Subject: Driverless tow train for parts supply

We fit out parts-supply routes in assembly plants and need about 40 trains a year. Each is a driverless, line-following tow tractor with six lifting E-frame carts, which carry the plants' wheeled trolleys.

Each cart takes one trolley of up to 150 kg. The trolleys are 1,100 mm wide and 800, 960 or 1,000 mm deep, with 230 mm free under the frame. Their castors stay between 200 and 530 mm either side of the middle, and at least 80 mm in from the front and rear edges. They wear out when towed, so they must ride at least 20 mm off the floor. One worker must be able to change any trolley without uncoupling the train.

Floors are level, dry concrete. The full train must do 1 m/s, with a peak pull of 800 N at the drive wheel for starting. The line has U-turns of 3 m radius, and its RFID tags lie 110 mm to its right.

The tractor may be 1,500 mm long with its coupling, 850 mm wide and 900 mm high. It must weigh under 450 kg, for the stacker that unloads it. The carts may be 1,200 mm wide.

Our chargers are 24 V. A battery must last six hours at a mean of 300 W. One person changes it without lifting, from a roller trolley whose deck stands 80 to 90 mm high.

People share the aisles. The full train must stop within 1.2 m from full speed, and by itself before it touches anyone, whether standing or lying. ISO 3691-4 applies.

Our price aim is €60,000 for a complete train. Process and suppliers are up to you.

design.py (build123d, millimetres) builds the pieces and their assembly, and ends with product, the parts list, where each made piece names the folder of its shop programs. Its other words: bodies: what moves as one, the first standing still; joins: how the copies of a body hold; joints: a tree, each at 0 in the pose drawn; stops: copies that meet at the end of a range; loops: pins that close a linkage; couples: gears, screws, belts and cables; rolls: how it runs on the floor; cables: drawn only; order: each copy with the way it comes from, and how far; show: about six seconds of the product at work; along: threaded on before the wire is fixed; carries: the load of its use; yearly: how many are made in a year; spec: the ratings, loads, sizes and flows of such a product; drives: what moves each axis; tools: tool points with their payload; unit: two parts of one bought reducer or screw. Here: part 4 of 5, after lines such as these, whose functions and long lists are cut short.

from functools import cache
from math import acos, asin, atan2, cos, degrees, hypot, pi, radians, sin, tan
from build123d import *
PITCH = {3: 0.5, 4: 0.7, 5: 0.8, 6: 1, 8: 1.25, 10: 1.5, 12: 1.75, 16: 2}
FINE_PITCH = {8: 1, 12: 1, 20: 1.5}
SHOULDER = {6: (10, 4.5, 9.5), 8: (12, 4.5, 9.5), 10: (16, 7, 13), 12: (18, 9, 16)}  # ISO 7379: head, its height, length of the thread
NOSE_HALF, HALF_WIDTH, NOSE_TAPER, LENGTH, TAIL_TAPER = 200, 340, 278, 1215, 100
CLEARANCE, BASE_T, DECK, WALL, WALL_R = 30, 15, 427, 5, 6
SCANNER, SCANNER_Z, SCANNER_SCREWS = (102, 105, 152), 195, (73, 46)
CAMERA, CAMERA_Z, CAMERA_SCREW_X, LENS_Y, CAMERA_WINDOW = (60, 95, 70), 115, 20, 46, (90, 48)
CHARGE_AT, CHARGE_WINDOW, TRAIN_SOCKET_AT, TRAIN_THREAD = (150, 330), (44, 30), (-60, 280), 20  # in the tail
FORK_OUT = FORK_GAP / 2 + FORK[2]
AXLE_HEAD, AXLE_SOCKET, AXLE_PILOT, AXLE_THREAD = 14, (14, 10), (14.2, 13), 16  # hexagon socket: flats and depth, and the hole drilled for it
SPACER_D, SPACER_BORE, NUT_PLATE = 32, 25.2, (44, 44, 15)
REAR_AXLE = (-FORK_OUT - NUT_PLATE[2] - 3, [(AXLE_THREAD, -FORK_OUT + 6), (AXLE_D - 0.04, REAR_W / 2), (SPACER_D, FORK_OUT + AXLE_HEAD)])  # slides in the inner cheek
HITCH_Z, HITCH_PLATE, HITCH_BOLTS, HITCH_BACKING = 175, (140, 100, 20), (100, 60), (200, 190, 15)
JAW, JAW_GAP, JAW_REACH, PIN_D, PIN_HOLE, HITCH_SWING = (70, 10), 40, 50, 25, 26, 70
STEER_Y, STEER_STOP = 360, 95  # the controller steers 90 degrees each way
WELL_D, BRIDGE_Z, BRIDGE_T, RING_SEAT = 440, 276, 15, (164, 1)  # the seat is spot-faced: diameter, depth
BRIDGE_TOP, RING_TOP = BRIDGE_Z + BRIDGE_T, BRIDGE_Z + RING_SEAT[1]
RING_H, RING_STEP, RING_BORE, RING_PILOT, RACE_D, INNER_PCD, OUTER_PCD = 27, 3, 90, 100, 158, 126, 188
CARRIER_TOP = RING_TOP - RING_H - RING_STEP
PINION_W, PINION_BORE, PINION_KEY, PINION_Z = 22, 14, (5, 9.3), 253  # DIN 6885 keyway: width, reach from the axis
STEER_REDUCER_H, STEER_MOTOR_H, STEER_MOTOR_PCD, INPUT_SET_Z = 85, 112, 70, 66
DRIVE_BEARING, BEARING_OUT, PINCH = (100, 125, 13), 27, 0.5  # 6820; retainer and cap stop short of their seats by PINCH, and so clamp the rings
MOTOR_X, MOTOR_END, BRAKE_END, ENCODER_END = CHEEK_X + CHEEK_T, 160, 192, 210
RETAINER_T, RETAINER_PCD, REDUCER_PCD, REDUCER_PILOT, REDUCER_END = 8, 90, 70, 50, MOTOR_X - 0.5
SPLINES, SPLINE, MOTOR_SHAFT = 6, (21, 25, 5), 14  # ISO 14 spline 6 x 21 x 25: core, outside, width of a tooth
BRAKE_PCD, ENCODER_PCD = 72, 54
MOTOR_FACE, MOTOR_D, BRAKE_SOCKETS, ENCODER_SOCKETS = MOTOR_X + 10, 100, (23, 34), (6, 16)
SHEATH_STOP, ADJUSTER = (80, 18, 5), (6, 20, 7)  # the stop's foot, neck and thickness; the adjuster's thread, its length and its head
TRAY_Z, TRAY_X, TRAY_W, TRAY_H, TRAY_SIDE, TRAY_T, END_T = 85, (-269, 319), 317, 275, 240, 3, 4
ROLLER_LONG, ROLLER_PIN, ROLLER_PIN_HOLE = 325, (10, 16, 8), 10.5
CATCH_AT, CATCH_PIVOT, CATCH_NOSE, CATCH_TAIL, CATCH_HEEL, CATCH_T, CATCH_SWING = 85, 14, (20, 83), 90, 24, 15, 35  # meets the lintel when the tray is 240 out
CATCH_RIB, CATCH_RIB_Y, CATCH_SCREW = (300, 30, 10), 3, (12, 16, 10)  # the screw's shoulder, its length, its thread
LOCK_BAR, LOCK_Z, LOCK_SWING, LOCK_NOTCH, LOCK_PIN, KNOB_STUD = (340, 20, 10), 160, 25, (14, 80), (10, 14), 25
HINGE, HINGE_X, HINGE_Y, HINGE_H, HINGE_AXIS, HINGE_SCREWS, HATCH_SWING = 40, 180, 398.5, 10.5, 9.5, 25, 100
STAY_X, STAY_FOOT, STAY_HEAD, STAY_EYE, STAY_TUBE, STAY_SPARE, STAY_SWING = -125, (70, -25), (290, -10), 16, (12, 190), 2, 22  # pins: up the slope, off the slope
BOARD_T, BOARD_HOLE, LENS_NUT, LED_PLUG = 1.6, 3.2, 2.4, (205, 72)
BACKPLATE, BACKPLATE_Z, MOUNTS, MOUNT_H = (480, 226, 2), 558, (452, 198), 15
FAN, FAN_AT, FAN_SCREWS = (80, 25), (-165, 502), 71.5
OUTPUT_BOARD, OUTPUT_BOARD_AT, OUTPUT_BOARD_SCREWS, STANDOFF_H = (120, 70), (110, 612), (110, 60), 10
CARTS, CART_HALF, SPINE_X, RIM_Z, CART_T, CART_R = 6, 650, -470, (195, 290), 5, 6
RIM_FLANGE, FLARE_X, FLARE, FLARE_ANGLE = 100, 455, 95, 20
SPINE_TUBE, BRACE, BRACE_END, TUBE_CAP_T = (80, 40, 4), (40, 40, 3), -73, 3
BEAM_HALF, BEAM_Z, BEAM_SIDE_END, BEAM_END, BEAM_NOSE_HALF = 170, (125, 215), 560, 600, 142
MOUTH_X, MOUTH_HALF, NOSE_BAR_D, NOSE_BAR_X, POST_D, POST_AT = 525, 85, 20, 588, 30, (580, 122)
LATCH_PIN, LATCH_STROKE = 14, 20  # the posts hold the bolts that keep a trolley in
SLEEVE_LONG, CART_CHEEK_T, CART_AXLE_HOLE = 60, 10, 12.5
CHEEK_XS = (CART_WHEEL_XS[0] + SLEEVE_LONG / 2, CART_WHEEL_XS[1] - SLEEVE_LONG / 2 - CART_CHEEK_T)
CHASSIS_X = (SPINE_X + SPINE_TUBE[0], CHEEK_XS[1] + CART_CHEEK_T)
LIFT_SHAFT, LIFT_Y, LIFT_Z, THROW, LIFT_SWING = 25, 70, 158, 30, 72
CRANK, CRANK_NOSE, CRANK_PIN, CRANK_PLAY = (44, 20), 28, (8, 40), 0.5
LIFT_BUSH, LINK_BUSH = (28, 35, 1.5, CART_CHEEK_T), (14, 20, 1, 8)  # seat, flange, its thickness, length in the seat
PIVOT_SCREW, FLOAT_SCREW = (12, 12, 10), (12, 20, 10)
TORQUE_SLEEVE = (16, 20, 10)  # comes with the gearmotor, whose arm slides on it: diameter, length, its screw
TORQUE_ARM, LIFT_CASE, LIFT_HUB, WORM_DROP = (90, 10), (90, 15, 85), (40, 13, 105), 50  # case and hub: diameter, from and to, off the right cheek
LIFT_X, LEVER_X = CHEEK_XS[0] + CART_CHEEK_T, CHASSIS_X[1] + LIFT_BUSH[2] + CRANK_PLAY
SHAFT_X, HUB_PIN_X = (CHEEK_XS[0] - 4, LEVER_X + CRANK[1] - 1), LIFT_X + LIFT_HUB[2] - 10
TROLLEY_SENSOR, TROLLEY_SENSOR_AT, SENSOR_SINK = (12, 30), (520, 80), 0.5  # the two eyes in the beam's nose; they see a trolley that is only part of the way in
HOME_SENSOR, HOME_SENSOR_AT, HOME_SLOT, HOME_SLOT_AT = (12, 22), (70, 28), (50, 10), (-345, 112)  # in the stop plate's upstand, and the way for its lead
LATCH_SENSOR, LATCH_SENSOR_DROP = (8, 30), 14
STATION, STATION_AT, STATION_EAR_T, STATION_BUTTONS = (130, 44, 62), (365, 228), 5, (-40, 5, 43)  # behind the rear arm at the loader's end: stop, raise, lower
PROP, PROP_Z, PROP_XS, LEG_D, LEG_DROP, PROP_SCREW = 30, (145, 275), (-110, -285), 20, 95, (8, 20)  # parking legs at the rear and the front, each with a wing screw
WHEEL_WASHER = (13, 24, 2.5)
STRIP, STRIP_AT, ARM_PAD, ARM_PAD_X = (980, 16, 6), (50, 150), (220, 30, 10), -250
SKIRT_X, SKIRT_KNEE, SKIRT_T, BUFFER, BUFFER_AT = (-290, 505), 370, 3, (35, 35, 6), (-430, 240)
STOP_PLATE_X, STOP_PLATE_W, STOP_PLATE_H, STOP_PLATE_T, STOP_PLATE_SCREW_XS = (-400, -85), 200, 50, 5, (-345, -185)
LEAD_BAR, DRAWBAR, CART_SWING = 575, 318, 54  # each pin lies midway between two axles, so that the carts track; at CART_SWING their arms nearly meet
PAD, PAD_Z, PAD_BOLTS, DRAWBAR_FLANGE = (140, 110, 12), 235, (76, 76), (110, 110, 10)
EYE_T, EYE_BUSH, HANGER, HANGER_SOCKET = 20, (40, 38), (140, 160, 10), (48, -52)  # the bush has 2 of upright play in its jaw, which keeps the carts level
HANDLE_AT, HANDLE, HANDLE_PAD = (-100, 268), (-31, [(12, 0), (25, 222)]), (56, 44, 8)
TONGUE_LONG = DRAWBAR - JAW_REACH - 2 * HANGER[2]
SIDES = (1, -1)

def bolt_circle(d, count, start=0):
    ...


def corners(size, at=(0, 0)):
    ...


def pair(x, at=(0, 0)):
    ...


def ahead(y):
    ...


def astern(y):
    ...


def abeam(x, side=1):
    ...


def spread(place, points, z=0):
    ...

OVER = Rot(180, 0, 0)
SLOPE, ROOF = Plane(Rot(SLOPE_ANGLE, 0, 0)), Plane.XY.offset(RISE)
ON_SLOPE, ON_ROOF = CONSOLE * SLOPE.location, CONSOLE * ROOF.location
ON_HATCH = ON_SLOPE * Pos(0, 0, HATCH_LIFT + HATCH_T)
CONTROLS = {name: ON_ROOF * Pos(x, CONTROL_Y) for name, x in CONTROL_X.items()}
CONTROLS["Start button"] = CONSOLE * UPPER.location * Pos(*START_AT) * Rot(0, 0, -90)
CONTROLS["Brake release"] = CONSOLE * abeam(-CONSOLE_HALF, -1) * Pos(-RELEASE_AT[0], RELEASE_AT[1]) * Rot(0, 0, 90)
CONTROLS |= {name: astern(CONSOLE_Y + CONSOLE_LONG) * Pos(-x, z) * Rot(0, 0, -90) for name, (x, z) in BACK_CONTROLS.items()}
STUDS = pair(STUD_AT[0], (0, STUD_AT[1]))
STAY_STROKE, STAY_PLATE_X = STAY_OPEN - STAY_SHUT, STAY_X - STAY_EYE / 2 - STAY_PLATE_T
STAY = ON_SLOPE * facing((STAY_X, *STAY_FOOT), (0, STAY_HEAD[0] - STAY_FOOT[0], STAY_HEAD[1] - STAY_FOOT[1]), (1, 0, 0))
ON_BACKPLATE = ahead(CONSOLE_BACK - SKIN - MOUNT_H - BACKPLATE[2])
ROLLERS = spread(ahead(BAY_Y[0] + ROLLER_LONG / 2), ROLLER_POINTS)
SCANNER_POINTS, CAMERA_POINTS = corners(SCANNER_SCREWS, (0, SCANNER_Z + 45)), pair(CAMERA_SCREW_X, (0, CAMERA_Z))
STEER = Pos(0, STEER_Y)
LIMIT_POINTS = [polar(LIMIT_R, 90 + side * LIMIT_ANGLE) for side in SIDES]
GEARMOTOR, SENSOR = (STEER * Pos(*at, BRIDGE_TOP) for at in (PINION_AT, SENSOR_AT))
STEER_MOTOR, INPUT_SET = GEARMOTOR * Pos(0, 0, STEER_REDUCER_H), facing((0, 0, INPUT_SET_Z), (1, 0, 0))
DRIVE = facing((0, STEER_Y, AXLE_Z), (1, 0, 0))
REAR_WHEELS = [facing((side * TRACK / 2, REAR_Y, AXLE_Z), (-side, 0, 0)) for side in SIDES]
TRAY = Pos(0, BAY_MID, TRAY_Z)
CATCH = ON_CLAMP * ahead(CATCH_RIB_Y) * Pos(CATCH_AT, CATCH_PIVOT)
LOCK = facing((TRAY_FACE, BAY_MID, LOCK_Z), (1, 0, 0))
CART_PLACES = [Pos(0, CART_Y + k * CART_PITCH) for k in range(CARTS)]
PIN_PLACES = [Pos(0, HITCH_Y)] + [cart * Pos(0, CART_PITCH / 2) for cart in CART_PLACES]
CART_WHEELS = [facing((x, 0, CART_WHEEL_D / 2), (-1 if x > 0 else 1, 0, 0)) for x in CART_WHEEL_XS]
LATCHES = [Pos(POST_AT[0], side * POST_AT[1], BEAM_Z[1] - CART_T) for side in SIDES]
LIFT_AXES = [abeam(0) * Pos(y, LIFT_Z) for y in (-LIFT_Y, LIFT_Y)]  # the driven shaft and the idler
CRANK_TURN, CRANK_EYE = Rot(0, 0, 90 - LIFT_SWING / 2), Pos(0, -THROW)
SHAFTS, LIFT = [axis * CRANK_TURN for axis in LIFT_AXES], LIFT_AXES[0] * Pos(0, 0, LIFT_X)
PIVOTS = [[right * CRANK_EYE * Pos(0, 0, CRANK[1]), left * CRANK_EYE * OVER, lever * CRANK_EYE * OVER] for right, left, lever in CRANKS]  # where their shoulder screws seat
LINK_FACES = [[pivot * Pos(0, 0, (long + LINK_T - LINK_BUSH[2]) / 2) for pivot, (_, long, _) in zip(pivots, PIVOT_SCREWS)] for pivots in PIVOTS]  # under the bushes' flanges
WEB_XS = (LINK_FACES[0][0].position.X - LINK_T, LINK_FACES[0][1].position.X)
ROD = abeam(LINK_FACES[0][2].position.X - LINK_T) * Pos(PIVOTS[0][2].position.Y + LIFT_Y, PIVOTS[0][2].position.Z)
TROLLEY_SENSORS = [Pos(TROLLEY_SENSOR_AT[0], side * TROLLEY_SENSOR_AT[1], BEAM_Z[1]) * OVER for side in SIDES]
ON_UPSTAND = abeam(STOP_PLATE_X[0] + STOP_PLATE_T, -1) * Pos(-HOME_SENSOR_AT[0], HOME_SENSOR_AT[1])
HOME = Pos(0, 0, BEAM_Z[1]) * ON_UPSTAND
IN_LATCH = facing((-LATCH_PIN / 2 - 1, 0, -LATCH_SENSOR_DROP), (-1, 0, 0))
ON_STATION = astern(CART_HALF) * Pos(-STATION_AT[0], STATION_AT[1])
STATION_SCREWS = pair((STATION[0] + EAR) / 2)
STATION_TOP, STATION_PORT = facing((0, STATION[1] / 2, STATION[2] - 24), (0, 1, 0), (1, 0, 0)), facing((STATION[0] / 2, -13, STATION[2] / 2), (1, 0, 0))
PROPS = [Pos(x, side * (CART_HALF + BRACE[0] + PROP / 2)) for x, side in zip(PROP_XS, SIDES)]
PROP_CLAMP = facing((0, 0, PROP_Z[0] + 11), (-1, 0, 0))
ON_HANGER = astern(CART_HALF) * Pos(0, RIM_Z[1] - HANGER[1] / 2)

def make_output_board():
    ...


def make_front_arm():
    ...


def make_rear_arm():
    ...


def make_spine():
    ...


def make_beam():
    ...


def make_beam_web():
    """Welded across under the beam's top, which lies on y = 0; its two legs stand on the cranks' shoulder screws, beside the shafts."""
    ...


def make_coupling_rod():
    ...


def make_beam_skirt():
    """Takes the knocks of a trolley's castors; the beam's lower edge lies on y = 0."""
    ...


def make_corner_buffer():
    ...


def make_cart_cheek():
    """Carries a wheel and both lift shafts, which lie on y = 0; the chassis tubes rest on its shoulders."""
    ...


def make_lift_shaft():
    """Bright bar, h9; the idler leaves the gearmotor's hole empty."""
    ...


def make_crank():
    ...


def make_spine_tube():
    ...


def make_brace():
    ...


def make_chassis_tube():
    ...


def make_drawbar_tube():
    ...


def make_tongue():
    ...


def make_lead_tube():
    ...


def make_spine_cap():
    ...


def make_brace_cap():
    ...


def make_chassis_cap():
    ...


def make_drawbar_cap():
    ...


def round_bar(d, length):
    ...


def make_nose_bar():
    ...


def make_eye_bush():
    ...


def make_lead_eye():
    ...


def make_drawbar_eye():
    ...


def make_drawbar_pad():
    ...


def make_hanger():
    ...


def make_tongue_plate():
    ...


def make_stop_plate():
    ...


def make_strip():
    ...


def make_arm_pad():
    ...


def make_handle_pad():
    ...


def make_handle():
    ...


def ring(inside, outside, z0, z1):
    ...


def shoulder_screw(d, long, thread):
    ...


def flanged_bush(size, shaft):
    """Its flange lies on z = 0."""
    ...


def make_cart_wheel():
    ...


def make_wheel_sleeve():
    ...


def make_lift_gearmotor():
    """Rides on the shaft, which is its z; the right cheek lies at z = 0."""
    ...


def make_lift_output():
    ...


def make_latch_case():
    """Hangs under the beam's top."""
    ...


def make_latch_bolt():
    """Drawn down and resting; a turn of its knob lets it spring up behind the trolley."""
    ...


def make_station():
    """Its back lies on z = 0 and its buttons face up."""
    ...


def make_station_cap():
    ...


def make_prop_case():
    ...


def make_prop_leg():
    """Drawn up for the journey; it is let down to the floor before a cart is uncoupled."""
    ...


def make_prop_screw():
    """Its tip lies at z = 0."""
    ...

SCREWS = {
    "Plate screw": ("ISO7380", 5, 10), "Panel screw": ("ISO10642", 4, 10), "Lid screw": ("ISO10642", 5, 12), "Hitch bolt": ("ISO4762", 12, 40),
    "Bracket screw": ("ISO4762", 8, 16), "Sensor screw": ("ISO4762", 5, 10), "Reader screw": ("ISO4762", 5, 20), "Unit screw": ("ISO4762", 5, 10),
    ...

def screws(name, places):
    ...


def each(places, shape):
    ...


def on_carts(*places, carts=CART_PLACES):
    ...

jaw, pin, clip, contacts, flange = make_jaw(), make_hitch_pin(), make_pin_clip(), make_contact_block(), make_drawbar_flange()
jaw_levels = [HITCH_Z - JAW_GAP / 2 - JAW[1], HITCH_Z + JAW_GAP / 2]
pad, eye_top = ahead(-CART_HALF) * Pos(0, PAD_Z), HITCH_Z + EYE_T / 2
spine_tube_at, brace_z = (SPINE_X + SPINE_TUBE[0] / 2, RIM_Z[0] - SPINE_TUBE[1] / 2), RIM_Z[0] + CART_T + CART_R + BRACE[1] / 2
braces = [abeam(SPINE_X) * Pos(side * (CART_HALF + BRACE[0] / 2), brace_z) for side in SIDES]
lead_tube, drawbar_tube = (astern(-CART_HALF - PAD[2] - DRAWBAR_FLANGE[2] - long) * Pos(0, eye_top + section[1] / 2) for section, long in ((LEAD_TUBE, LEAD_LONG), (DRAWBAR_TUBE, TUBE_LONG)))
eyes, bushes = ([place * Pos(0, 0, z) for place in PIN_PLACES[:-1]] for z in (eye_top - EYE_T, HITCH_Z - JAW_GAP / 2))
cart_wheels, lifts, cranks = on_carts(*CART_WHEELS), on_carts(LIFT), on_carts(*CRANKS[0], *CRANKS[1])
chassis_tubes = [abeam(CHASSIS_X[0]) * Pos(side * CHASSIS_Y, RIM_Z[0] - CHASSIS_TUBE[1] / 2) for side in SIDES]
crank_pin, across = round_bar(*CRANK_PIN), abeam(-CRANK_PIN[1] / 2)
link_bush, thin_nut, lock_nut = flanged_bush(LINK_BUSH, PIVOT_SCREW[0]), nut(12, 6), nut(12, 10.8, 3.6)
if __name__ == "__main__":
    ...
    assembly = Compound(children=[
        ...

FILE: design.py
        *each(spread(ON_BACKPLATE, corners(OUTPUT_BOARD_SCREWS, OUTPUT_BOARD_AT), -BACKPLATE[2]), ring(3, 4.2, 0, STANDOFF_H)),  # Standoff
        ON_BACKPLATE * Pos(*OUTPUT_BOARD_AT, STANDOFF_H - BACKPLATE[2]) * make_output_board(),  # Output board-1
        *screws("Board screw", spread(ON_BACKPLATE, corners(OUTPUT_BOARD_SCREWS, OUTPUT_BOARD_AT), STANDOFF_H - BACKPLATE[2] + BOARD_T)),  # Board screw
        # carts
        *each(on_carts(Pos(SPINE_X, 0, RIM_Z[0])), make_spine()),  # Spine
        *each(on_carts(ahead(CART_HALF) * Pos(*spine_tube_at)), make_spine_tube()),  # Spine tube
        *each(on_carts(*[ahead(y) * Pos(*spine_tube_at) for y in (CART_HALF + TUBE_CAP_T, -CART_HALF)]), make_spine_cap()),  # Spine cap
        *each(on_carts(Pos(0, -CART_HALF, RIM_Z[0])), make_front_arm()),  # Front arm
        *each(on_carts(Pos(0, CART_HALF, RIM_Z[0])), make_rear_arm()),  # Rear arm
        *each(on_carts(*braces), make_brace()),  # Brace
        *each(on_carts(*[brace * Pos(0, 0, z) for z in (-TUBE_CAP_T, BRACE_END - SPINE_X) for brace in braces]), make_brace_cap()),  # Brace cap
        *each(on_carts(Pos(0, 0, BEAM_Z[1])), make_beam()),  # Beam
        *each(on_carts(*[abeam(x) * Pos(0, BEAM_Z[1] - CART_T) for x in WEB_XS]), make_beam_web()),  # Beam web
        *each(on_carts(*chassis_tubes), make_chassis_tube()),  # Chassis tube
        *each(on_carts(*[tube * Pos(0, 0, CHASSIS_X[1] - CHASSIS_X[0]) for tube in chassis_tubes]), make_chassis_cap()),  # Chassis cap
        *each(on_carts(*[abeam(x) * Pos(0, LIFT_Z) for x in CHEEK_XS]), make_cart_cheek()),  # Cart cheek
        *each(on_carts(astern(-MOUTH_HALF) * Pos(-NOSE_BAR_X, BEAM_Z[1] - NOSE_BAR_D / 2 + 3)), make_nose_bar()),  # Nose bar
        *each(on_carts(*LATCHES), make_latch_case()),  # Latch case
        *each(on_carts(*LATCHES), make_latch_bolt()),  # Latch bolt
        *each(on_carts(*PROPS), make_prop_case()),  # Prop case
        *each(on_carts(*PROPS), make_prop_leg()),  # Prop leg
        *each(on_carts(*[prop * PROP_CLAMP * Pos(0, 0, LEG_D / 2) for prop in PROPS]), make_prop_screw()),  # Prop screw
        *each(on_carts(pad), make_drawbar_pad()),  # Drawbar pad
        *each(on_carts(ON_HANGER), make_hanger()),  # Hanger
        *each(on_carts(ON_HANGER * Pos(0, 0, HANGER[2])), make_tongue()),  # Tongue
        *each(on_carts(ON_HANGER * Pos(0, 0, HANGER[2] + TONGUE_LONG)), make_tongue_plate()),  # Tongue plate
        *each([place * Pos(0, 0, z) for place in PIN_PLACES[1:] for z in jaw_levels], jaw),  # Cart jaw
        CART_PLACES[0] * pad * Pos(0, 0, PAD[2]) * flange,  # Lead flange-1
        CART_PLACES[0] * lead_tube * make_lead_tube(),  # Lead tube-1
        CART_PLACES[0] * lead_tube * OVER * make_brace_cap(),  # Lead cap-1
        *each(on_carts(pad * Pos(0, 0, PAD[2]), carts=CART_PLACES[1:]), flange),  # Drawbar flange
        *each(on_carts(drawbar_tube, carts=CART_PLACES[1:]), make_drawbar_tube()),  # Drawbar tube
        *each(on_carts(drawbar_tube * OVER, carts=CART_PLACES[1:]), make_drawbar_cap()),  # Drawbar cap
        eyes[0] * make_lead_eye(),  # Lead eye-1
        bushes[0] * make_eye_bush(),  # Lead bush-1
        *each(eyes[1:], make_drawbar_eye()),  # Drawbar eye
        *each(bushes[1:], make_eye_bush()),  # Drawbar bush
        *screws("Drawbar bolt", on_carts(*spread(pad, corners(PAD_BOLTS), PAD[2] + DRAWBAR_FLANGE[2]))),  # Drawbar bolt
        *each(on_carts(*[axis * Pos(0, 0, x + CART_CHEEK_T) for x in CHEEK_XS for axis in LIFT_AXES]), flanged_bush(LIFT_BUSH, LIFT_SHAFT)),  # Lift bush
        *each(lifts, make_lift_gearmotor()),  # Lift gearmotor
        *each([lift * CRANK_TURN for lift in lifts], make_lift_output()),  # Lift output
        *each([lift * Pos(*TORQUE_ARM) for lift in lifts], ring(TORQUE_SLEEVE[2] + 0.5, TORQUE_SLEEVE[0], 0, TORQUE_SLEEVE[1])),  # Torque sleeve
        *screws("Torque screw", [lift * Pos(*TORQUE_ARM, TORQUE_SLEEVE[1]) for lift in lifts]),  # Torque screw
        *each(on_carts(*SHAFTS), make_lift_shaft()),  # Lift shaft
        *each(cranks, make_crank()),  # Crank
        *each([crank * Pos(0, 0, CRANK[1] / 2) * across for crank in cranks], crank_pin),  # Crank pin
        *each(on_carts(SHAFTS[0] * Pos(0, 0, HUB_PIN_X) * across), crank_pin),  # Hub pin
        *each(on_carts(*[pivots[0] * Pos(0, 0, FLOAT_SCREW[1]) for pivots in PIVOTS]), shoulder_screw(*FLOAT_SCREW)),  # Float screw
        *each(on_carts(*[pivot * Pos(0, 0, PIVOT_SCREW[1]) for pivots in PIVOTS for pivot in pivots[1:]]), shoulder_screw(*PIVOT_SCREW)),  # Pivot screw
        *each(on_carts(*[faces[n] for n in (0, 1) for faces in LINK_FACES]), link_bush),  # Web bush
        *each(on_carts(ROD), make_coupling_rod()),  # Coupling rod
        *each(on_carts(*[faces[2] for faces in LINK_FACES]), link_bush),  # Rod bush
        *each(cart_wheels, make_cart_wheel()),  # Cart wheel
        *each(cart_wheels, make_wheel_sleeve()),  # Wheel sleeve
        *screws("Axle bolt", [wheel * OVER * Pos(0, 0, SLEEVE_LONG / 2 + WHEEL_WASHER[2]) for wheel in cart_wheels]),  # Axle bolt
        *each([wheel * OVER * Pos(0, 0, SLEEVE_LONG / 2) for wheel in cart_wheels], ring(*WHEEL_WASHER[:2], 0, WHEEL_WASHER[2])),  # Wheel washer
        *each([wheel * Pos(0, 0, SLEEVE_LONG / 2 + CART_CHEEK_T) for wheel in cart_wheels], lock_nut),  # Wheel nut
        *each(on_carts(*[sensor * Pos(0, 0, SENSOR_SINK) for sensor in TROLLEY_SENSORS]), round_bar(*TROLLEY_SENSOR)),  # Trolley sensor
        *each(on_carts(HOME * Pos(0, 0, SENSOR_SINK)), round_bar(*HOME_SENSOR)),  # Home sensor
        *each(on_carts(*[sensor * Pos(0, 0, CART_T) for sensor in TROLLEY_SENSORS], HOME * Pos(0, 0, STOP_PLATE_T)), thin_nut),  # Sensor nut
        *each(on_carts(*[latch * IN_LATCH for latch in LATCHES]), round_bar(*LATCH_SENSOR)),  # Latch sensor
        *each(on_carts(ON_STATION), make_station()),  # Cart station
        *each(on_carts(ON_STATION * STATION_TOP * Pos(STATION_BUTTONS[0], 0)), make_station_cap()),  # Cart stop cap
        *screws("Station screw", on_carts(*spread(ON_STATION, STATION_SCREWS, STATION_EAR_T))),  # Station screw
        *each(on_carts(Pos(0, 0, BEAM_Z[1])), make_stop_plate()),  # Stop plate
        *screws("Stop plate screw", on_carts(*[Pos(x, 0, BEAM_Z[1] + STOP_PLATE_T) for x in STOP_PLATE_SCREW_XS])),  # Stop plate screw
        *each(on_carts(*[Pos(STRIP_AT[0], side * STRIP_AT[1], BEAM_Z[1]) for side in SIDES]), make_strip()),  # Beam strip
        *each(on_carts(*[ahead(y) * Pos(0, BEAM_Z[0]) for y in (BEAM_HALF + SKIRT_T, -BEAM_HALF)]), make_beam_skirt()),  # Beam skirt
        *each(on_carts(*[ahead(y) * Pos(*BUFFER_AT) for y in (CART_HALF - CART_T, CART_T + BUFFER[2] - CART_HALF)]), make_corner_buffer()),  # Corner buffer
        *each(on_carts(*[Pos(ARM_PAD_X, side * (CART_HALF - RIM_FLANGE + ARM_PAD[1] / 2 - 5), RIM_Z[0] - ARM_PAD[2]) for side in SIDES]), make_arm_pad()),  # Arm pad
        CART_PLACES[0] * ahead(-CART_HALF) * Pos(*HANDLE_AT) * make_handle_pad(),  # Handle pad-1
        CART_PLACES[0] * ahead(-CART_HALF) * Pos(*HANDLE_AT, HANDLE_PAD[2]) * make_handle(),  # Handle-1
        CART_PLACES[0] * astern(CART_T - CART_HALF) * Pos(-HANDLE_AT[0], HANDLE_AT[1]) * lock_nut,  # Handle nut-1
    ])


# ======== Product

YELLOW, ORANGE, BLACK, ZINC = "#f2b705 paint", "#e2580f paint", "#2b2d30 paint", "zinc steel"
S235, S355 = "mild steel S235", "structural steel S355"
X, Y, Z = Vector(1, 0, 0), Vector(0, 1, 0), Vector(0, 0, 1)


def made(finish, material, *names):
    return {name: {"folder": name.lower().replace(" ", "_"), "material": material, "finish": finish} for name in names}


def bought(title, finish, material, grams, **more):
    return {"bought": title, "finish": finish, "material": material, "grams": grams, **more}


def threads(d, points, z0, z1, male=False, pitch=None):
    return [{"male": male, "d": d, "pitch": pitch or PITCH[d], "from": [x, y, z0], "to": [x, y, z1]} for x, y in points]


def rear_threads(points):
    return [{"male": False, "d": 5, "pitch": PITCH[5], "from": [x, 0, z], "to": [x, -9, z]} for x, z in points]


def fine_thread(d, place, z0, z1, male=False):
    """Along the z of a place."""
    return [{"male": male, "d": d, "pitch": FINE_PITCH[d], "from": list((place * Pos(0, 0, z0)).position), "to": list((place * Pos(0, 0, z1)).position)}]


def shoulder_bought(d, long, thread, grams):
    return bought(f"shoulder screw {d} x {long} with M{thread}, ISO 7379", "blackened steel", "steel", grams, threads=threads(thread, CENTRE, -long, -long - SHOULDER[d][2], True))


def copies(name, first, last=None):
    return [f"{name}-{k}" for k in range(first, (last or first) + 1)]


def share(name, count, k):
    """The copies of a piece that belong to the kth cart or wheel."""
    return copies(name, count * (k - 1) + 1, count * k)


def one(*names):
    return [f"{name}-1" for name in names]


def joined(how, firsts, seconds):
    return [[a, b, how] for a in firsts for b in seconds]


def paired(how, firsts, seconds):
    return [[a, b, how] for a, b in zip(firsts, seconds)]


def put(names, way=None, travel=60, **more):
    return {"put": names, **({"from": list(way), "travel": travel} if way else {}), **more}


def led_in(names, *moves):
    """A step whose way in has corners; the moves run from its place outward."""
    return put(names, path=[list(move) for move in moves])


def group(name, *steps):
    return {"group": name, "steps": list(steps)}


CENTRE = [(0, 0)]
BARREL = threads(22, CENTRE, 0, -12, True, 1.5)
SLEWING_RING = "four-point slewing ring 90 x 224, sealed, 110 teeth module 2"
STEER_REDUCER, STEER_SERVO = "planetary reducer 60 mm, 60:1", "servo motor 24 V 150 W 3000 rpm with encoder"
DRIVE_REDUCER, DRIVE_MOTOR = "planetary reducer 80 mm, 30:1, 110 N m, splined shaft", "brushless motor 24 V 750 W 3000 rpm"
BRAKE, ENCODER = "spring-applied brake 24 V 20 W 3 N m with release lever and armature monitor", "hollow-shaft safety encoder 5 V 1024 lines, PL d, with commutation tracks and a second output"
ANGLE_SENSOR, DRIVE_BEARING_NAME = "absolute multi-turn safety encoder 24 V, PL d, CANopen and a second output", "ball bearing 6820-2RS C4 100 x 125 x 13"
REAR_WHEEL, CART_WHEEL = "wheel 200 x 50, polyurethane on cast iron", "wheel 160 x 50 with ball bearings and axle sleeve, 350 kg"
SCANNER_NAME, HINGE_NAME = "safety laser scanner 270 deg 24 V 8 W, protective range 3 m, eight switched field sets", "hinge 40 x 40, zinc die-cast, four countersunk holes"
STAY_NAME, LATCH_NAME = "telescopic lid stay 220 to 360, with its own catch", "weld-on spring locking bolt, pin 14, stroke 20, with rest position and a tapped hole for a sensor"
STOP_NAME, START_NAME = "emergency stop switch 22 mm, two channels, 24 V 6 A", "push button switch 22 mm, 24 V 6 A"
LIFT_MOTOR = "shaft-mounted worm gear motor 24 V 100 W, 5 rpm, 70 N m rated, 100 N m peak, self-locking, with CAN driver, sensor inputs, end switches, and torque arm with its sleeve"
STATION_NAME = "control station 24 V 2 A with a two-channel emergency stop and hold-to-run buttons to raise and lower"
ROLLER_NAME, PROP_NAME = "conveyor roller 30 x 300 with ball bearings, spindle 12 x 325 tapped M8, 80 kg", "weld-on prop stand, leg 20, drop 95"

pieces = {
    **made(YELLOW, S235, "Base plate", "Nose wall", "Brow", "Top plate", "Front bulkhead", "Rear bulkhead", "Gusset", "Front rail", "Rear rail", "Cable stand",
           "Outer fork cheek", "Inner fork cheek", "Tray keeper", "Hatch rib", "Stay lug", "Console tab",
           "Hitch backing", "Tray stop", "Panel frame", "Lid tab", "Deck lid", "Service panel", "Hitch plate", "Console shell", "Left cheek", "Right cheek", "Facet", "Console foot", "Hatch"),
    **made(BLACK, S235, "Carrier plate", "Carrier cheek", "Carrier rib", "Cable shelf", "Sheath stop", "Sensor bracket", "Clamp bar", "Catch rib", "Lead tube", "Lead eye"),
    **made(BLACK, S355, "Lock bar", "Tray catch"),
    **made(YELLOW, S355, "Stop pin"),
    **made("#3d4043 paint", S235, "Tray", "Tray face", "Tray back", "Divider", "Lock stop"),
    **made(ORANGE, S235, "Spine", "Spine tube", "Front arm", "Rear arm", "Brace", "Beam web", "Chassis tube", "Cart cheek", "Nose bar", "Drawbar pad", "Drawbar flange", "Drawbar tube",
           "Drawbar eye", "Tongue", "Tongue plate", "Handle pad", "Spine cap", "Brace cap", "Chassis cap", "Drawbar cap"),
    "Beam": {"folder": "beam", "material": S235, "finish": ORANGE,
             "threads": [thread for sensor in TROLLEY_SENSORS for thread in fine_thread(TROLLEY_SENSOR[0], Pos(0, 0, -BEAM_Z[1]) * sensor, 0, CART_T)]},
    "Stop plate": {"folder": "stop_plate", "material": S235, "finish": "#6f7275 paint", "threads": fine_thread(HOME_SENSOR[0], ON_UPSTAND, 0, STOP_PLATE_T)},
    "Drawbar bush": {"folder": "eye_bush", "material": S355, "finish": ORANGE},
    "Lead bush": {"folder": "eye_bush", "material": S355, "finish": BLACK},
    "Tail wall": {"folder": "tail_wall", "material": S235, "finish": YELLOW,
                  "threads": [{"male": False, "d": TRAIN_THREAD, "pitch": FINE_PITCH[TRAIN_THREAD], "from": [TRAIN_SOCKET_AT[0], LENGTH, TRAIN_SOCKET_AT[1]], "to": [TRAIN_SOCKET_AT[0], LENGTH - WALL, TRAIN_SOCKET_AT[1]]}]},
    "Hanger": {"folder": "hanger", "material": S235, "finish": ORANGE, "threads": threads(TRAIN_THREAD, [HANGER_SOCKET], HANGER[2], 0, pitch=FINE_PITCH[TRAIN_THREAD])},
    "Axle nut": {"folder": "axle_nut", "material": S355, "finish": YELLOW, "threads": threads(AXLE_THREAD, CENTRE, NUT_PLATE[2], 0)},
    "Rear axle": {"folder": "rear_axle", "material": "steel C45", "finish": ZINC, "threads": threads(AXLE_THREAD, CENTRE, REAR_AXLE[0], -FORK_OUT + 2, True)},
    "Drive bridge": {"folder": "drive_bridge", "material": S235, "finish": YELLOW, "threads": threads(12, LIMIT_POINTS, 0, BRIDGE_T, pitch=1)},
    **{f"Lead {piece}": {"folder": folder, "material": S235, "finish": BLACK} for piece, folder in (("flange", "drawbar_flange"), ("cap", "brace_cap"))},
    "Hitch jaw": {"folder": "jaw", "material": S355, "finish": YELLOW},
    "Cart jaw": {"folder": "jaw", "material": S355, "finish": ORANGE},
    **made(ZINC, "steel C45", "Handle"),
    **made("blackened steel", "steel C45", "Lift shaft"),
    **made(ZINC, "alloy steel 42CrMo4", "Hitch pin"),
    **made("blackened steel", S355, "Spindle", "Wheel hub", "Hub cap", "Retainer", "Bearing spacer", "Spindle spacer", "Inner spacer", "Outer spacer", "Crank", "Coupling rod"),
    **made("steel", "case-hardening steel 16MnCr5", "Pinion"),
    **made("white plastic", "acetal (POM)", "Sensor gear", "Reader pad", "Slide"),
    **made("white plastic", "HDPE", "Tray guide"),
    **made("dark grey plastic", "PA12", "Gear guard"),
    **made("black plastic", "ABS", "Front plate"),
    **made("#1c1450 plastic", "acrylic", "Lens"),
    **made("black rubber", "foam", "Hatch seal", "Battery pad"),
    **made("black rubber", "rubber EPDM", "Beam strip", "Arm pad", "Corner buffer"),
    **made("#3b3a24 rubber", "rubber EPDM", "Beam skirt"),
    **made(ZINC, "galvanised steel DX51D", "Backplate"),
    **made("green plastic", "FR4", "Left LED board", "Right LED board", "Output board"),
    **{name: {"bought": f"{kind} M{d}x{length}", "finish": ZINC} for name, (kind, d, length) in SCREWS.items()},
    "Lid screw": {"bought": "ISO10642 M5x12", "finish": YELLOW}, "Panel screw": {"bought": "ISO10642 M4x10", "finish": YELLOW},
    "Gear set screw": {"bought": "ISO4026 M4x10"}, "Input set screw": {"bought": "ISO4026 M5x8"},
    "Handle nut": {"bought": "ISO7040 M12"}, "Wheel nut": {"bought": "ISO7040 M12"}, "Adjuster nut": {"bought": "ISO4035 M6"},
    "Thin nut": {"bought": "ISO4035 M12x1"}, "Sensor nut": {"bought": "ISO4035 M12x1"}, "Stud clip": {"bought": "DIN6799 3.2"},
    "Hinge nut": {"bought": "CLINCH M4"}, "Backplate nut": {"bought": "CLINCH M4"}, "Divider nut": {"bought": "CLINCH M6"},
    "Standoff": {"bought": "STANDOFF M3x10"}, "Wheel washer": {"bought": "ISO7089 M12"},
    "Carrier dowel": {"bought": "ISO2338 8x20"}, "Foot dowel": {"bought": "ISO2338 5x10"},
    "Rear bearing inner": {"bought": "BEARING 6205"}, "Rear bearing outer": {"bought": "BEARING 6205"},
    "Cap O-ring": {"bought": "ORING 121x2.5"},
    "LED": {"bought": "LED 5", "finish": "#49b8ff plastic"},
    "Weld nut": bought("DIN 929 M10 weld nut, unplated", "steel", S235, 10, threads=threads(10, CENTRE, 0, 8)),
    "Lens nut": bought("solder-on spacer M3 x 2.4, tinned", ZINC, "steel", 0.3, threads=threads(3, CENTRE, LENS_NUT, 0)),
    **{name: bought("heavy spring pin 8 x 40, ISO 8752", "blackened steel", "spring steel", 10) for name in ("Crank pin", "Hub pin")},
    **{name: bought("flanged plain bush 12 x 14 x 9, PTFE on steel", "bronze", "steel", 4) for name in ("Web bush", "Rod bush")},
    "Pivot screw": shoulder_bought(*PIVOT_SCREW, 34), "Float screw": shoulder_bought(*FLOAT_SCREW, 41),
    "Trolley sensor": bought("diffuse optical sensor M12 x 1, 24 V, range 150, lead at the side", "black plastic", "brass", 20, threads=fine_thread(TROLLEY_SENSOR[0], Location(), 0, 20, True)),
    "Home sensor": bought("diffuse optical sensor M12 x 1, 24 V, range 20 with background suppression, lead at the side", "black plastic", "brass", 15, threads=fine_thread(HOME_SENSOR[0], Location(), 0, 14, True)),
    "Latch sensor": bought("inductive proximity sensor M8 x 1, 24 V, sensing distance 2, antivalent outputs", "black plastic", "brass", 10, threads=fine_thread(LATCH_SENSOR[0], Location(), 0, 24, True)),
    "Cart station": bought(STATION_NAME, "yellow paint", "aluminium", 450), "Cart stop cap": bought(STATION_NAME, "#c81e3c plastic", "PA6", 15),
    "Bowden adjuster": bought("Bowden adjuster M6 x 20 with swivel ferrule for a 5 mm sheath", ZINC, "steel", 7, threads=threads(ADJUSTER[0], CENTRE, 0, ADJUSTER[1], True)),
    "Lift bush": bought("flanged plain bush 25 x 28 x 11.5, PTFE on steel", "bronze", "steel", 16),
    "Lift gearmotor": bought(LIFT_MOTOR, "dark grey paint", "aluminium", 3500), "Lift output": bought(LIFT_MOTOR, "steel", "steel", 1000), "Torque sleeve": bought(LIFT_MOTOR, ZINC, "steel", 18),
    "Prop case": bought(PROP_NAME, ORANGE, S235, 500, threads=[{"male": False, "d": PROP_SCREW[0], "pitch": PITCH[PROP_SCREW[0]],
                                                                "from": list((PROP_CLAMP * Pos(0, 0, PROP / 2 + 8)).position), "to": list((PROP_CLAMP * Pos(0, 0, LEG_D / 2)).position)}]),
    "Prop leg": bought(PROP_NAME, ZINC, "steel", 460),
    "Prop screw": bought("wing screw M8 x 20, DIN 316", ZINC, "steel", 30, threads=threads(PROP_SCREW[0], CENTRE, PROP_SCREW[1], 0, True)),
    "Bay roller": bought(ROLLER_NAME, ZINC, "steel", 380),
    "Roller spindle": bought(ROLLER_NAME, ZINC, "steel", 290, threads=[thread for side in SIDES for thread in threads(8, CENTRE, side * ROLLER_LONG / 2, side * (ROLLER_LONG / 2 - 15))]),
    "Roller pin": shoulder_bought(*ROLLER_PIN, 23), "Catch screw": shoulder_bought(*CATCH_SCREW, 37), "Stay screw": shoulder_bought(6, STAY_EYE, 5, 7),
    "Cross pin": bought("grooved pin 2 x 10, ISO 8740", "steel", "steel", 0.3),
    "Stay tube": bought(STAY_NAME, ZINC, "steel", 90), "Stay rod": bought(STAY_NAME, ZINC, "steel", 50),
    "Latch case": bought(LATCH_NAME, ORANGE, S235, 130, threads=fine_thread(LATCH_SENSOR[0], IN_LATCH, (POST_D - LATCH_PIN) / 2 - 1, 0)),
    "Latch bolt": bought(LATCH_NAME, ORANGE, "steel", 130),
    "Dust cap": bought("push-on end cap 44 x 15", "black rubber", "rubber EPDM", 8),
    "Cable clamp": bought("slit rubber cable clamp for 12 and five of 5 mm", "black rubber", "rubber EPDM", 40),
    "Pinion washer": bought("DIN 440 washer 5.5 x 18", ZINC, "steel", 4),
    "Pin clip": bought("spring cotter R-clip 3.5, DIN 11024", ZINC, "spring steel", 10, flexible=True),
    "Grommet": bought("rubber grommet 30 x 25", "black rubber", "rubber EPDM", 4),
    "Static strap": bought("conductive rubber drag strap 25 x 3", "black rubber", "rubber NR", 10),
    "Rubber mount": bought("vibration mount 20 x 15 with two M5 steel inserts", "black rubber", "rubber NR", 12, threads=threads(5, CENTRE, 0, 6.5) + threads(5, CENTRE, MOUNT_H, MOUNT_H - 6.5)),
    "Star knob": bought("star knob 110 with M10 x 25 stud", "black plastic", "steel", 120, threads=threads(10, CENTRE, 0, -KNOB_STUD, True)),
    "Hinge base": bought(HINGE_NAME, "black paint", "zinc", 45), "Hinge leaf": bought(HINGE_NAME, "black paint", "zinc", 25),
    "Hatch stud": bought("quarter-turn stud 4 x 14, slotted head", "blackened steel", "steel", 3), "Stud receptacle": bought("weld-on receptacle with ramps, 20 x 14, unplated", "steel", S235, 3),
    "Rear hub": bought(REAR_WHEEL, "dark grey paint", "cast iron", 2900), "Rear tyre": bought(REAR_WHEEL, "#8a5a2b plastic", "polyurethane", 520),
    "Cart wheel": bought(CART_WHEEL, "#2a2727 plastic", "polyurethane", 1300), "Wheel sleeve": bought(CART_WHEEL, ZINC, "steel", 160),
    "Drive tyre": bought("press-on tyre 200 x 70 - 160, polyurethane 93 Shore A on a steel band", "#8a5a2b plastic", "polyurethane", 1900),
    "Drive bearing inner": bought(DRIVE_BEARING_NAME, "steel", "bearing steel 100Cr6", 120),
    "Drive bearing outer": bought(DRIVE_BEARING_NAME, "steel", "bearing steel 100Cr6", 190),
    "Lip seal": bought("radial shaft seal 105 x 120 x 7", "black rubber", "rubber NBR", 25),
    "Slewing inner ring": bought(SLEWING_RING, "steel", "alloy steel 42CrMo4", 2700, threads=threads(10, bolt_circle(INNER_PCD, 6), 0, -22)),
    "Slewing toothed ring": bought(SLEWING_RING, "steel", "alloy steel 42CrMo4", 3700, threads=threads(8, bolt_circle(OUTER_PCD, 6, 30), 0, 20)),
    "Steering reducer": bought(STEER_REDUCER, "dark grey paint", "steel", 800, threads=threads(5, bolt_circle(STEER_MOTOR_PCD, 4), STEER_REDUCER_H, STEER_REDUCER_H - 12)),
    "Steering reducer output": bought(STEER_REDUCER, "steel", "steel", 400, threads=threads(5, CENTRE, PINION_Z - BRIDGE_TOP + 0.5, PINION_Z - BRIDGE_TOP + 14)),
    "Steering reducer input": bought(STEER_REDUCER, "steel", "steel", 100, threads=[{"male": False, "d": 5, "pitch": PITCH[5], "from": [15, 0, INPUT_SET_Z], "to": [MOTOR_SHAFT / 2, 0, INPUT_SET_Z]}]),
    "Steering stator": bought(STEER_SERVO, "black paint", "aluminium", 850), "Steering rotor": bought(STEER_SERVO, "steel", "steel", 350),
    "Angle sensor": bought(ANGLE_SENSOR, "#2f6db5 paint", "aluminium", 350), "Angle sensor shaft": bought(ANGLE_SENSOR, "steel", "steel", 50),
    "Limit switch": bought("inductive proximity sensor M12 x 1, 24 V, sensing distance 4", "chrome", "brass", 30, threads=threads(12, CENTRE, 0, 55, True, 1)),
    "Drive reducer": bought(DRIVE_REDUCER, "dark grey paint", "steel", 1500, threads=threads(6, bolt_circle(REDUCER_PCD, 4, 45), -BEARING_OUT, -BEARING_OUT + 13)),
    "Drive reducer output": bought(DRIVE_REDUCER, "steel", "steel", 900), "Drive reducer input": bought(DRIVE_REDUCER, "steel", "steel", 200),
    "Drive stator": bought(DRIVE_MOTOR, "#c8321e paint", "aluminium", 3300, threads=threads(4, bolt_circle(BRAKE_PCD, 3, 30), MOTOR_END, MOTOR_END - 11)),
    "Drive rotor": bought(DRIVE_MOTOR, "steel", "steel", 1200),
    "Brake": bought(BRAKE, "blackened steel", "steel", 800, threads=threads(3, pair(ENCODER_PCD / 2), BRAKE_END, BRAKE_END - 8)), "Brake disc": bought(BRAKE, "steel", "steel", 80),
    "Encoder": bought(ENCODER, "black plastic", "PBT-GF30", 50), "Encoder disc": bought(ENCODER, "steel", "steel", 10),
    "Scanner": bought(SCANNER_NAME, "black plastic", "aluminium", 1180, threads=rear_threads([(x, z - SCANNER_Z) for x, z in SCANNER_POINTS])),
    "Scanner display": bought(SCANNER_NAME, "#b9b5a6 plastic", "PC", 20),
    "Guide camera": bought("line-guidance camera with ring light, 24 V 5 W", "dark grey paint", "aluminium", 450, threads=rear_threads(pair(CAMERA_SCREW_X))),
    "Tag reader": bought("RFID tag reader 24 V 2 W", "#2f6db5 plastic", "PBT-GF30", 220),
    "Antenna": bought("stub antenna 2.4 GHz, M12 x 1", "black plastic", "brass", 35, threads=threads(12, CENTRE, 0, -16, True, 1)),
    "Traction drive": bought("brushless motor driver 24 V 50 A peak, CANopen, safe torque off, separate logic supply", "aluminium", "aluminium", 900),
    "Steering drive": bought("servo driver 24 V 15 A peak, CANopen, safe torque off, separate logic supply", "aluminium", "aluminium", 450),
    "Contactor": bought("DC contactor 24 V 80 A with monitoring contact", "black plastic", "PBT-GF30 V0", 380),
    "Beeper": bought("warning beeper 24 V 1 W", "black plastic", "ABS", 70),
    "Charge socket": bought("charging socket with flap, two poles and two pilot contacts, 24 V 80 A", "red plastic", "PC V0", 130),
    "Train socket": bought("panel socket M20 x 1.5 with plug, 24 V 32 A, CAN and four signal contacts", "black plastic", "brass", 70, threads=threads(TRAIN_THREAD, CENTRE, 0, -12, True, FINE_PITCH[TRAIN_THREAD])),
    "Battery socket": bought("blind-mating battery socket, two floating pins, 24 V 120 A", "red plastic", "PC V0", 130),
    "Battery plug": bought("blind-mating battery plug, two shrouded sleeves, finger-safe, 24 V 120 A", "red plastic", "PC V0", 110),
    "Battery": bought("sealed lead-acid battery 12 V 100 Ah, 306 x 169 x 215", "black plastic", "ABS", 30000),
    "Main fuse": bought("fuse holder with fuse 80 A 32 V", "black plastic", "PBT-GF30 V0", 70),
    "Controller": bought("fanless industrial controller 24 V 15 W with CAN, Ethernet and I/O", "dark grey paint", "aluminium", 950),
    "Terminal strip": bought("rail terminal strip 24 V 32 A", "light grey plastic", "PA6 V0", 120),
    "Fuse block": bought("rail fuse block with 16 mm2 feed terminals, fuses 6, 2, 25 and 30 A, 32 V", "light grey plastic", "PA6 V0", 130),
    "Converter": bought("isolated DC converter 24 V to 24 V, 5 A", "aluminium", "aluminium", 380),
    "Radio": bought("wireless LAN client 24 V 4 W", "#2f6db5 plastic", "PC-ABS V0", 220),
    "Safety relay": bought("programmable safety relay 24 V 7 W, two channels, with speed and angle monitor", "yellow plastic", "PC-ABS V0", 450),

    "Precharge relay": bought("rail relay 24 V 6 A with a 22 ohm precharge resistor", "light grey plastic", "PA6 V0", 90),
    "DIN rail": bought("top-hat rail 35 x 7.5, EN 60715", ZINC, "steel", 100),
    "Fan": bought("fan 80 x 25 with filter and guard, 24 V 2 W", "black plastic", "PBT-GF30", 90, threads=threads(4, corners((FAN_SCREWS, FAN_SCREWS)), 0, 12)),
    "Isolator": bought("battery isolator switch 24 V 100 A with M8 studs", "black plastic", "PA6-GF30", 60, threads=BARREL),
    "Mode switch": bought("rotary selector switch 22 mm, 24 V 6 A", "black plastic", "PA6-GF30", 40, threads=BARREL),
    "Key switch": bought("key switch 22 mm, 24 V 6 A", "black plastic", "PA6-GF30", 40, threads=BARREL),
    "Stop button": bought(STOP_NAME, "chrome", "zinc", 70, threads=BARREL), "Stop button cap": bought(STOP_NAME, "#c81e3c plastic", "PA6", 15),
    "Lamp": bought("red signal lamp 22 mm, 24 V 0.5 W", "#f0403a plastic", "PC", 15, threads=BARREL),
    "Start button": bought(START_NAME, "black plastic", "PA6-GF30", 30, threads=BARREL), "Start button cap": bought(START_NAME, "#159447 plastic", "PC", 4),
    "Brake release": bought("latching pull knob 22 mm, stroke 30, with lined Bowden cable and switch, 24 V 6 A", "red plastic", "PA6-GF30", 60, threads=BARREL),
    "Pendant socket": bought("panel socket 22 mm with cap, for a hand control, 24 V 2 A", "black plastic", "PA6-GF30", 30, threads=BARREL),
}
pieces |= {f"{name} contacts": bought(pieces[name]["bought"], "dark grey plastic", "PA6-GF30 V0", 350 if name == "Isolator" else 45, threads=threads(22, CENTRE, 0, -12, False, 1.5))
           for name in CONTROLS}

# ---- Bodies and joints

CART_NUMBERS = range(1, CARTS + 1)
CART_COUNTS = {"Spine": 1, "Spine tube": 1, "Spine cap": 2, "Brace cap": 4, "Front arm": 1, "Rear arm": 1, "Brace": 2, "Chassis tube": 2, "Chassis cap": 2, "Cart cheek": 2, "Prop case": 2, "Prop screw": 2,
               "Drawbar pad": 1, "Hanger": 1, "Tongue": 1, "Tongue plate": 1, "Cart jaw": 2, "Drawbar bolt": 4, "Lift bush": 4, "Lift gearmotor": 1, "Torque sleeve": 1, "Torque screw": 1,
               "Wheel sleeve": 2, "Wheel washer": 2, "Axle bolt": 2, "Wheel nut": 2, "Corner buffer": 2, "Arm pad": 2, "Cart station": 1, "Cart stop cap": 1, "Station screw": 2}
BEAM_COUNTS = {"Beam": 1, "Beam web": 2, "Web bush": 4, "Nose bar": 1, "Latch case": 2, "Stop plate": 1, "Stop plate screw": 2, "Beam strip": 2, "Beam skirt": 2,
               "Trolley sensor": 2, "Home sensor": 1, "Sensor nut": 3, "Latch sensor": 2}
ROD_COUNTS, SHAFT_COUNTS = {"Coupling rod": 1, "Rod bush": 2}, {"Lift shaft": 1, "Crank": 3, "Crank pin": 3, "Float screw": 1, "Pivot screw": 2}


def shafts_of(k):
    """The numbers of the kth cart's driven shaft and idler."""
    return 2 * k - 1, 2 * k


def drawbar(k):
    """The pieces of the kth cart's drawbar."""
    return [f"Lead {piece}-1" if k == 1 else f"Drawbar {piece}-{k - 1}" for piece in ("flange", "tube", "cap", "eye", "bush")]


def counted(counts, k):
    return [copy for name, count in counts.items() for copy in share(name, count, k)]


def cart_copies(k):
    coupling = [f"{name}-{k + 1}" for name in ("Hitch pin", "Pin clip", "Train socket")]
    return counted(CART_COUNTS, k) + drawbar(k) + coupling + (one("Handle pad", "Handle", "Handle nut") if k == 1 else [])


WHEEL_NAMES = {f"cart {k} {side} wheel": (k, n) for k in CART_NUMBERS for n, side in enumerate(("right", "left"))}
LATCH_NAMES = {f"cart {k} {end} latch": (k, n) for k in CART_NUMBERS for n, end in enumerate(("rear", "front"))}
PROP_NAMES = {f"cart {k} {end} prop": (k, n) for k in CART_NUMBERS for n, end in enumerate(("rear", "front"))}
ROLLER_NUMBERS = range(1, len(ROLLERS) + 1)
bodies = {
    "tractor": one("Base plate"),
    "carrier": one("Slewing toothed ring", "Carrier plate", "Carrier cheek", "Cable shelf", "Spindle", "Spindle spacer", "Retainer", "Drive reducer", "Drive stator", "Brake", "Encoder", "Cable clamp",
                   "Sheath stop", "Bowden adjuster", "Adjuster nut")
    + copies("Carrier rib", 1, 2) + copies("Carrier dowel", 1, 2) + copies("Carrier bolt", 1, 6) + copies("Drive bearing inner", 1, 2) + copies("Retainer screw", 1, 6) + copies("Reducer screw", 1, 4)
    + copies("Motor bolt", 1, 4) + copies("Sheath bolt", 1, 2) + copies("Brake screw", 1, 3) + copies("Encoder screw", 1, 2),
    "drive wheel": one("Wheel hub", "Drive tyre", "Bearing spacer", "Lip seal", "Hub cap", "Cap O-ring", "Dust cap", "Drive reducer output")
    + copies("Drive bearing outer", 1, 2) + copies("Cap screw", 1, 6),
    "drive rotor": one("Drive rotor", "Drive reducer input", "Brake disc", "Encoder disc"),
    "pinion": one("Steering reducer output", "Pinion", "Pinion washer", "Pinion screw"),
    "steering rotor": one("Steering rotor", "Steering reducer input", "Input set screw"),
    "sensor gear": one("Angle sensor shaft", "Sensor gear", "Gear set screw"),
    **{f"{side} rear wheel": [f"Rear hub-{k}", f"Rear tyre-{k}", *share("Rear bearing outer", 2, k)] for k, side in ((1, "left"), (2, "right"))},
    "stay": one("Stay tube"),
    "stay rod": one("Stay rod"),
    "hatch": one("Hatch", "Hatch rib") + copies("Stay screw", 2) + copies("Hinge leaf", 1, 2) + copies("Leaf screw", 1, 4) + copies("Hinge nut", 5, 8),
    **{f"{side} stud": [f"Hatch stud-{k}", f"Stud clip-{k}", f"Cross pin-{k}"] for k, side in ((1, "left"), (2, "right"))},
    "tray": one("Tray", "Tray face", "Tray back", "Clamp bar", "Catch rib", "Catch screw", "Main fuse", "Battery plug", "Weld nut", "Lock stop") + copies("Divider", 1, 2) + copies("Divider nut", 1, 2)
    + copies("Battery", 1, 2) + copies("Battery pad", 1, 3) + copies("Clamp screw", 1, 2) + copies("Tray screw", 1, 4),
    "tray catch": one("Tray catch"),
    **{f"roller {k}": [f"Bay roller-{k}"] for k in ROLLER_NUMBERS},
    "lock bar": one("Lock bar"),
    "lock knob": one("Star knob"),
    **{f"cart {k}": cart_copies(k) for k in CART_NUMBERS},
    **{f"cart {k} shaft": counted(SHAFT_COUNTS, shafts_of(k)[0]) + [f"Lift output-{k}", f"Hub pin-{k}"] for k in CART_NUMBERS},
    **{f"cart {k} idler": counted(SHAFT_COUNTS, shafts_of(k)[1]) for k in CART_NUMBERS},
    **{f"cart {k} rod": counted(ROD_COUNTS, k) for k in CART_NUMBERS},
    **{f"cart {k} beam": counted(BEAM_COUNTS, k) for k in CART_NUMBERS},
    **{name: [share("Cart wheel", 2, k)[n]] for name, (k, n) in WHEEL_NAMES.items()},
    **{name: [share("Latch bolt", 2, k)[n]] for name, (k, n) in LATCH_NAMES.items()},
    **{name: [share("Prop leg", 2, k)[n]] for name, (k, n) in PROP_NAMES.items()},
}


def joint(name, on, place, axis, moves=None, kind="hinge", **more):
    return {"name": name, "type": kind, "on": on, "moves": moves or name, "at": list(place.position), "axis": list(axis), **more}


LINKS = {"rod": 2, "beam": 1}  # the crank on which each is pinned to both shafts
SWINGS = {k: CART_SWING if k > 1 else HITCH_SWING for k in CART_NUMBERS}
joints = [
    joint("steering", "tractor", STEER * Pos(0, 0, CARRIER_TOP + RING_H / 2), Z, "carrier", range=[-STEER_STOP, STEER_STOP]),
    joint("drive wheel", "carrier", DRIVE, X),
    joint("drive rotor", "carrier", DRIVE * Pos(0, 0, MOTOR_FACE), X),
    joint("pinion", "tractor", GEARMOTOR, Z),
    joint("steering rotor", "tractor", STEER_MOTOR, Z),
    joint("sensor gear", "tractor", SENSOR, Z),
    joint("left rear wheel", "tractor", REAR_WHEELS[0], X),
    joint("right rear wheel", "tractor", REAR_WHEELS[1], X),
    joint("hatch", "tractor", ON_SLOPE * Pos(0, HINGE_Y, HINGE_AXIS), -X, range=[0, HATCH_SWING], after={"left stud": 90, "right stud": 90}, holds_by=one("Stay tube", "Stay rod")),
    # The stay only follows the hatch, and catches when it is fully drawn out
    joint("stay", "tractor", STAY, X, range=[0, STAY_SWING]),
    joint("stay rod", "stay", STAY * Pos(0, 0, STAY_TUBE[1]), Plane(STAY).z_dir, kind="slide", range=[-STAY_SPARE, STAY_STROKE]),
    *[joint(f"{side} stud", "hatch", ON_HATCH * Pos(*at), SLOPE.z_dir) for side, at in zip(("left", "right"), STUDS)],
    joint("tray", "tractor", TRAY, X, kind="slide", range=[0, HALF_WIDTH - TRAY_X[0] + END_T], comes_out=True, after={"lock knob": 360, "lock bar": LOCK_SWING, "tray catch": CATCH_SWING}),
    joint("tray catch", "tray", CATCH, Y, range=[0, CATCH_SWING], holds_by="hand"),
    *[joint(f"roller {k}", "tractor", ROLLERS[k - 1], Y) for k in ROLLER_NUMBERS],
    joint("lock knob", "tray", LOCK, X, kind="screw", pitch=PITCH[10], range=[0, 2880], comes_out=True),
    joint("lock bar", "tray", LOCK, X, range=[0, LOCK_SWING], after={"lock knob": 360}, holds_by=one("Star knob", "Lock bar")),
    *[joint(f"hitch {k}", f"cart {k - 1}" if k > 1 else "tractor", PIN_PLACES[k - 1] * Pos(0, 0, HITCH_Z), Z, f"cart {k}", range=[-SWINGS[k], SWINGS[k]]) for k in CART_NUMBERS],
    *[joint(f"cart {k} lift", f"cart {k}", CART_PLACES[k - 1] * LIFT, X, f"cart {k} shaft", range=[0, LIFT_SWING]) for k in CART_NUMBERS],
    # Idler, rod and beam only follow the lift
    *[joint(f"cart {k} idler", f"cart {k}", CART_PLACES[k - 1] * LIFT_AXES[1] * Pos(0, 0, LIFT_X), X) for k in CART_NUMBERS],
    *[joint(f"cart {k} {link}", f"cart {k} shaft", CART_PLACES[k - 1] * LINK_FACES[0][n], X) for k in CART_NUMBERS for link, n in LINKS.items()],
    *[joint(name, f"cart {k}", CART_PLACES[k - 1] * CART_WHEELS[n], X) for name, (k, n) in WHEEL_NAMES.items()],
    *[joint(name, f"cart {k} beam", CART_PLACES[k - 1] * LATCHES[n], Z, kind="slide", range=[0, LATCH_STROKE], holds_by=[share(piece, 2, k)[n] for piece in ("Latch case", "Latch bolt")])
      for name, (k, n) in LATCH_NAMES.items()],
    *[joint(name, f"cart {k}", CART_PLACES[k - 1] * PROPS[n] * Pos(0, 0, PROP_Z[0]), -Z, kind="slide", range=[0, LEG_DROP], holds_by=[share(piece, 2, k)[n] for piece in ("Prop screw", "Prop leg")])
      for name, (k, n) in PROP_NAMES.items()],
]

stops = [
    {"joint": "steering", "at": -STEER_STOP, "between": ["Carrier plate-1", "Stop pin-2"]},
    {"joint": "steering", "at": STEER_STOP, "between": ["Carrier plate-1", "Stop pin-1"]},
    {"joint": "hatch", "at": HATCH_SWING, "between": one("Stay rod", "Stay tube")},
    {"joint": "tray", "at": 0, "between": one("Tray back", "Tray stop")},
    *[{"joint": "tray catch", "at": at, "between": one("Tray catch", "Clamp bar")} for at in (0, CATCH_SWING)],
    {"joint": "lock bar", "at": 0, "between": one("Lock bar", "Rear bulkhead")},
    {"joint": "lock bar", "at": LOCK_SWING, "between": one("Lock bar", "Lock stop")},
    *[{"joint": f"hitch {k}", "at": side * SWINGS[k], "between": [drawbar(k)[3], f"Tongue plate-{k - 1}" if k > 1 else "Hitch plate-1"]} for k in CART_NUMBERS for side in SIDES],
    *[{"joint": name, "at": at, "between": [share(piece, 2, k)[n] for piece in ("Latch bolt", "Latch case")]} for name, (k, n) in LATCH_NAMES.items() for at in (0, LATCH_STROKE)],
    *[{"joint": name, "at": at, "between": [share(piece, 2, k)[n] for piece in ("Prop leg", "Prop case")]} for name, (k, n) in PROP_NAMES.items() for at in (0, LEG_DROP)],
]

# ---- Joins; all welds are MAG seams

WALLS, BULKHEADS, CHEEKS = one("Nose wall", "Tail wall"), one("Front bulkhead", "Rear bulkhead"), one("Left cheek", "Right cheek")
FORKS = copies("Outer fork cheek", 1, 2) + copies("Inner fork cheek", 1, 2)


def cart_joins(k):
    spine, tube, front, rear, beam, hanger, tongue, plate, pad, output, hub_pin = (
        f"{name}-{k}" for name in ("Spine", "Spine tube", "Front arm", "Rear arm", "Beam", "Hanger", "Tongue", "Tongue plate", "Drawbar pad", "Lift output", "Hub pin"))
    flange, bar, cap, eye, bush = drawbar(k)
    braces, cheeks, tubes, webs, shafts = (share(name, 2, k) for name in ("Brace", "Cart cheek", "Chassis tube", "Beam web", "Lift shaft"))
    doubled = lambda names: [name for name in names for _ in SIDES]
    return [*joined("weld", [spine], [tube, front, rear, *tubes]), *joined("weld", [tube], [front, rear, *tubes]), *paired("weld", braces, [rear, front]),
            *joined("weld", tubes, cheeks), *paired("weld", tubes, share("Chassis cap", 2, k)),
            *joined("weld", [beam], webs + share("Latch case", 2, k) + [f"Nose bar-{k}"]), [front, pad, "weld"], *paired("weld", braces, share("Prop case", 2, k)),
            *joined("weld", [hanger], [rear, tongue]), *joined("weld", [plate], [tongue] + share("Cart jaw", 2, k)), *joined("weld", [bar], [flange, eye, cap]), [eye, bush, "weld"],
            *paired("weld", share("Brace cap", 4, k)[2:], [hanger, pad]),
            *joined("weld", [tube], share("Spine cap", 2, k)), *paired("weld", 2 * braces, share("Brace cap", 4, k)),
            *paired("press", doubled(cheeks), share("Lift bush", 4, k)), *paired("press", doubled(webs), share("Web bush", 4, k)), *joined("press", [f"Coupling rod-{k}"], share("Rod bush", 2, k)),
            *[join for shaft, n in zip(shafts, shafts_of(k)) for join in joined("press", [shaft], share("Crank pin", 3, n))],
            *paired("press", share("Crank", 6, k), share("Crank pin", 6, k)), *joined("press", [shafts[0], output], [hub_pin]),
            *joined("glue", [beam], share("Beam strip", 2, k) + share("Beam skirt", 2, k)),
            *paired("glue", share("Arm pad", 2, k) + share("Corner buffer", 2, k), 2 * [rear, front])]


joins = [
    *joined("weld", one("Base plate"), WALLS + BULKHEADS + FORKS + one("Hitch backing", "Tray stop")), *paired("weld", FORKS, copies("Axle nut", 1, 2)),
    *paired("weld", BULKHEADS, copies("Tray keeper", 1, 2)), *paired("weld", one("Hatch", "Console foot"), one("Hatch rib", "Stay lug")),
    *joined("weld", one("Handle pad"), ["Front arm-1", "Brace-2"]),
    [*WALLS, "weld"], *joined("weld", one("Brow"), one("Nose wall", "Top plate")), *paired("weld", WALLS, BULKHEADS), *joined("weld", one("Top plate"), WALLS + copies("Lid tab", 1, 6)),
    *joined("weld", one("Drive bridge"), one("Front bulkhead", "Cable stand") + copies("Gusset", 1, 4) + copies("Stop pin", 1, 2)),
    *joined("weld", one("Nose wall"), copies("Gusset", 1, 4) + copies("Front rail", 1, 2)),
    *joined("weld", one("Tail wall"), copies("Rear rail", 1, 2) + one("Hitch backing", "Panel frame")),
    *joined("weld", one("Hitch plate"), copies("Hitch jaw", 1, 2)),
    *joined("weld", one("Carrier plate"), one("Carrier cheek") + copies("Carrier rib", 1, 2)), *joined("weld", one("Carrier cheek", "Cable shelf"), copies("Carrier rib", 1, 2)),
    ["Clamp bar-1", "Catch rib-1", "weld"],  # three stitches a side, so that the bar stays flat
    *joined("weld", one("Tray"), one("Tray face", "Tray back") + copies("Divider", 1, 2)), *joined("weld", one("Weld nut", "Lock stop"), one("Tray face")),
    *joined("weld", one("Console shell", "Console foot"), CHEEKS + copies("Facet", 1, 2)), *paired("weld", CHEEKS, copies("Facet", 1, 2)),
    *joined("weld", one("Console shell"), one("Console foot") + copies("Console tab", 1, 2) + copies("Stud receptacle", 1, 2)),
    *joined("press", one("Carrier plate"), copies("Carrier dowel", 1, 2)), *joined("press", one("Top plate"), copies("Foot dowel", 1, 2)),
    *joined("press", one("Wheel hub"), one("Drive tyre", "Lip seal") + copies("Drive bearing outer", 1, 2)), ["Dust cap-1", "Hub cap-1", "press"],
    *paired("glue", copies("Battery pad", 1, 3), copies("Divider", 1, 2) + one("Clamp bar")),
    *[join for k in (1, 2) for join in joined("press", [f"Rear hub-{k}"], share("Rear bearing outer", 2, k))],
    *joined("press", one("Drive rotor"), one("Brake disc", "Encoder disc")),  # the brake's hub is keyed, and the encoder's has a clamping collar
    *paired("snap", copies("Pin clip", 1, CARTS + 1), copies("Hitch pin", 1, CARTS + 1)),
    *paired("rests", copies("Hitch pin", 1, CARTS + 1), ["Hitch jaw-2"] + copies("Cart jaw", 1, 2 * CARTS)[1::2]),
    # Self-clinching nuts and standoffs hold by their undercut knurl, the cross pins by their grooves and the crank pins by their spring; all are drawn at the size of their holes
    *paired("press", copies("Divider nut", 1, 2), copies("Divider", 1, 2)),
    *joined("press", one("Console shell"), copies("Hinge nut", 1, 4)), *joined("press", one("Hatch"), copies("Hinge nut", 5, 8)),
    *joined("press", one("Backplate"), copies("Backplate nut", 1, 6) + copies("Standoff", 1, 4)), *paired("press", copies("Cross pin", 1, 2), copies("Hatch stud", 1, 2)),
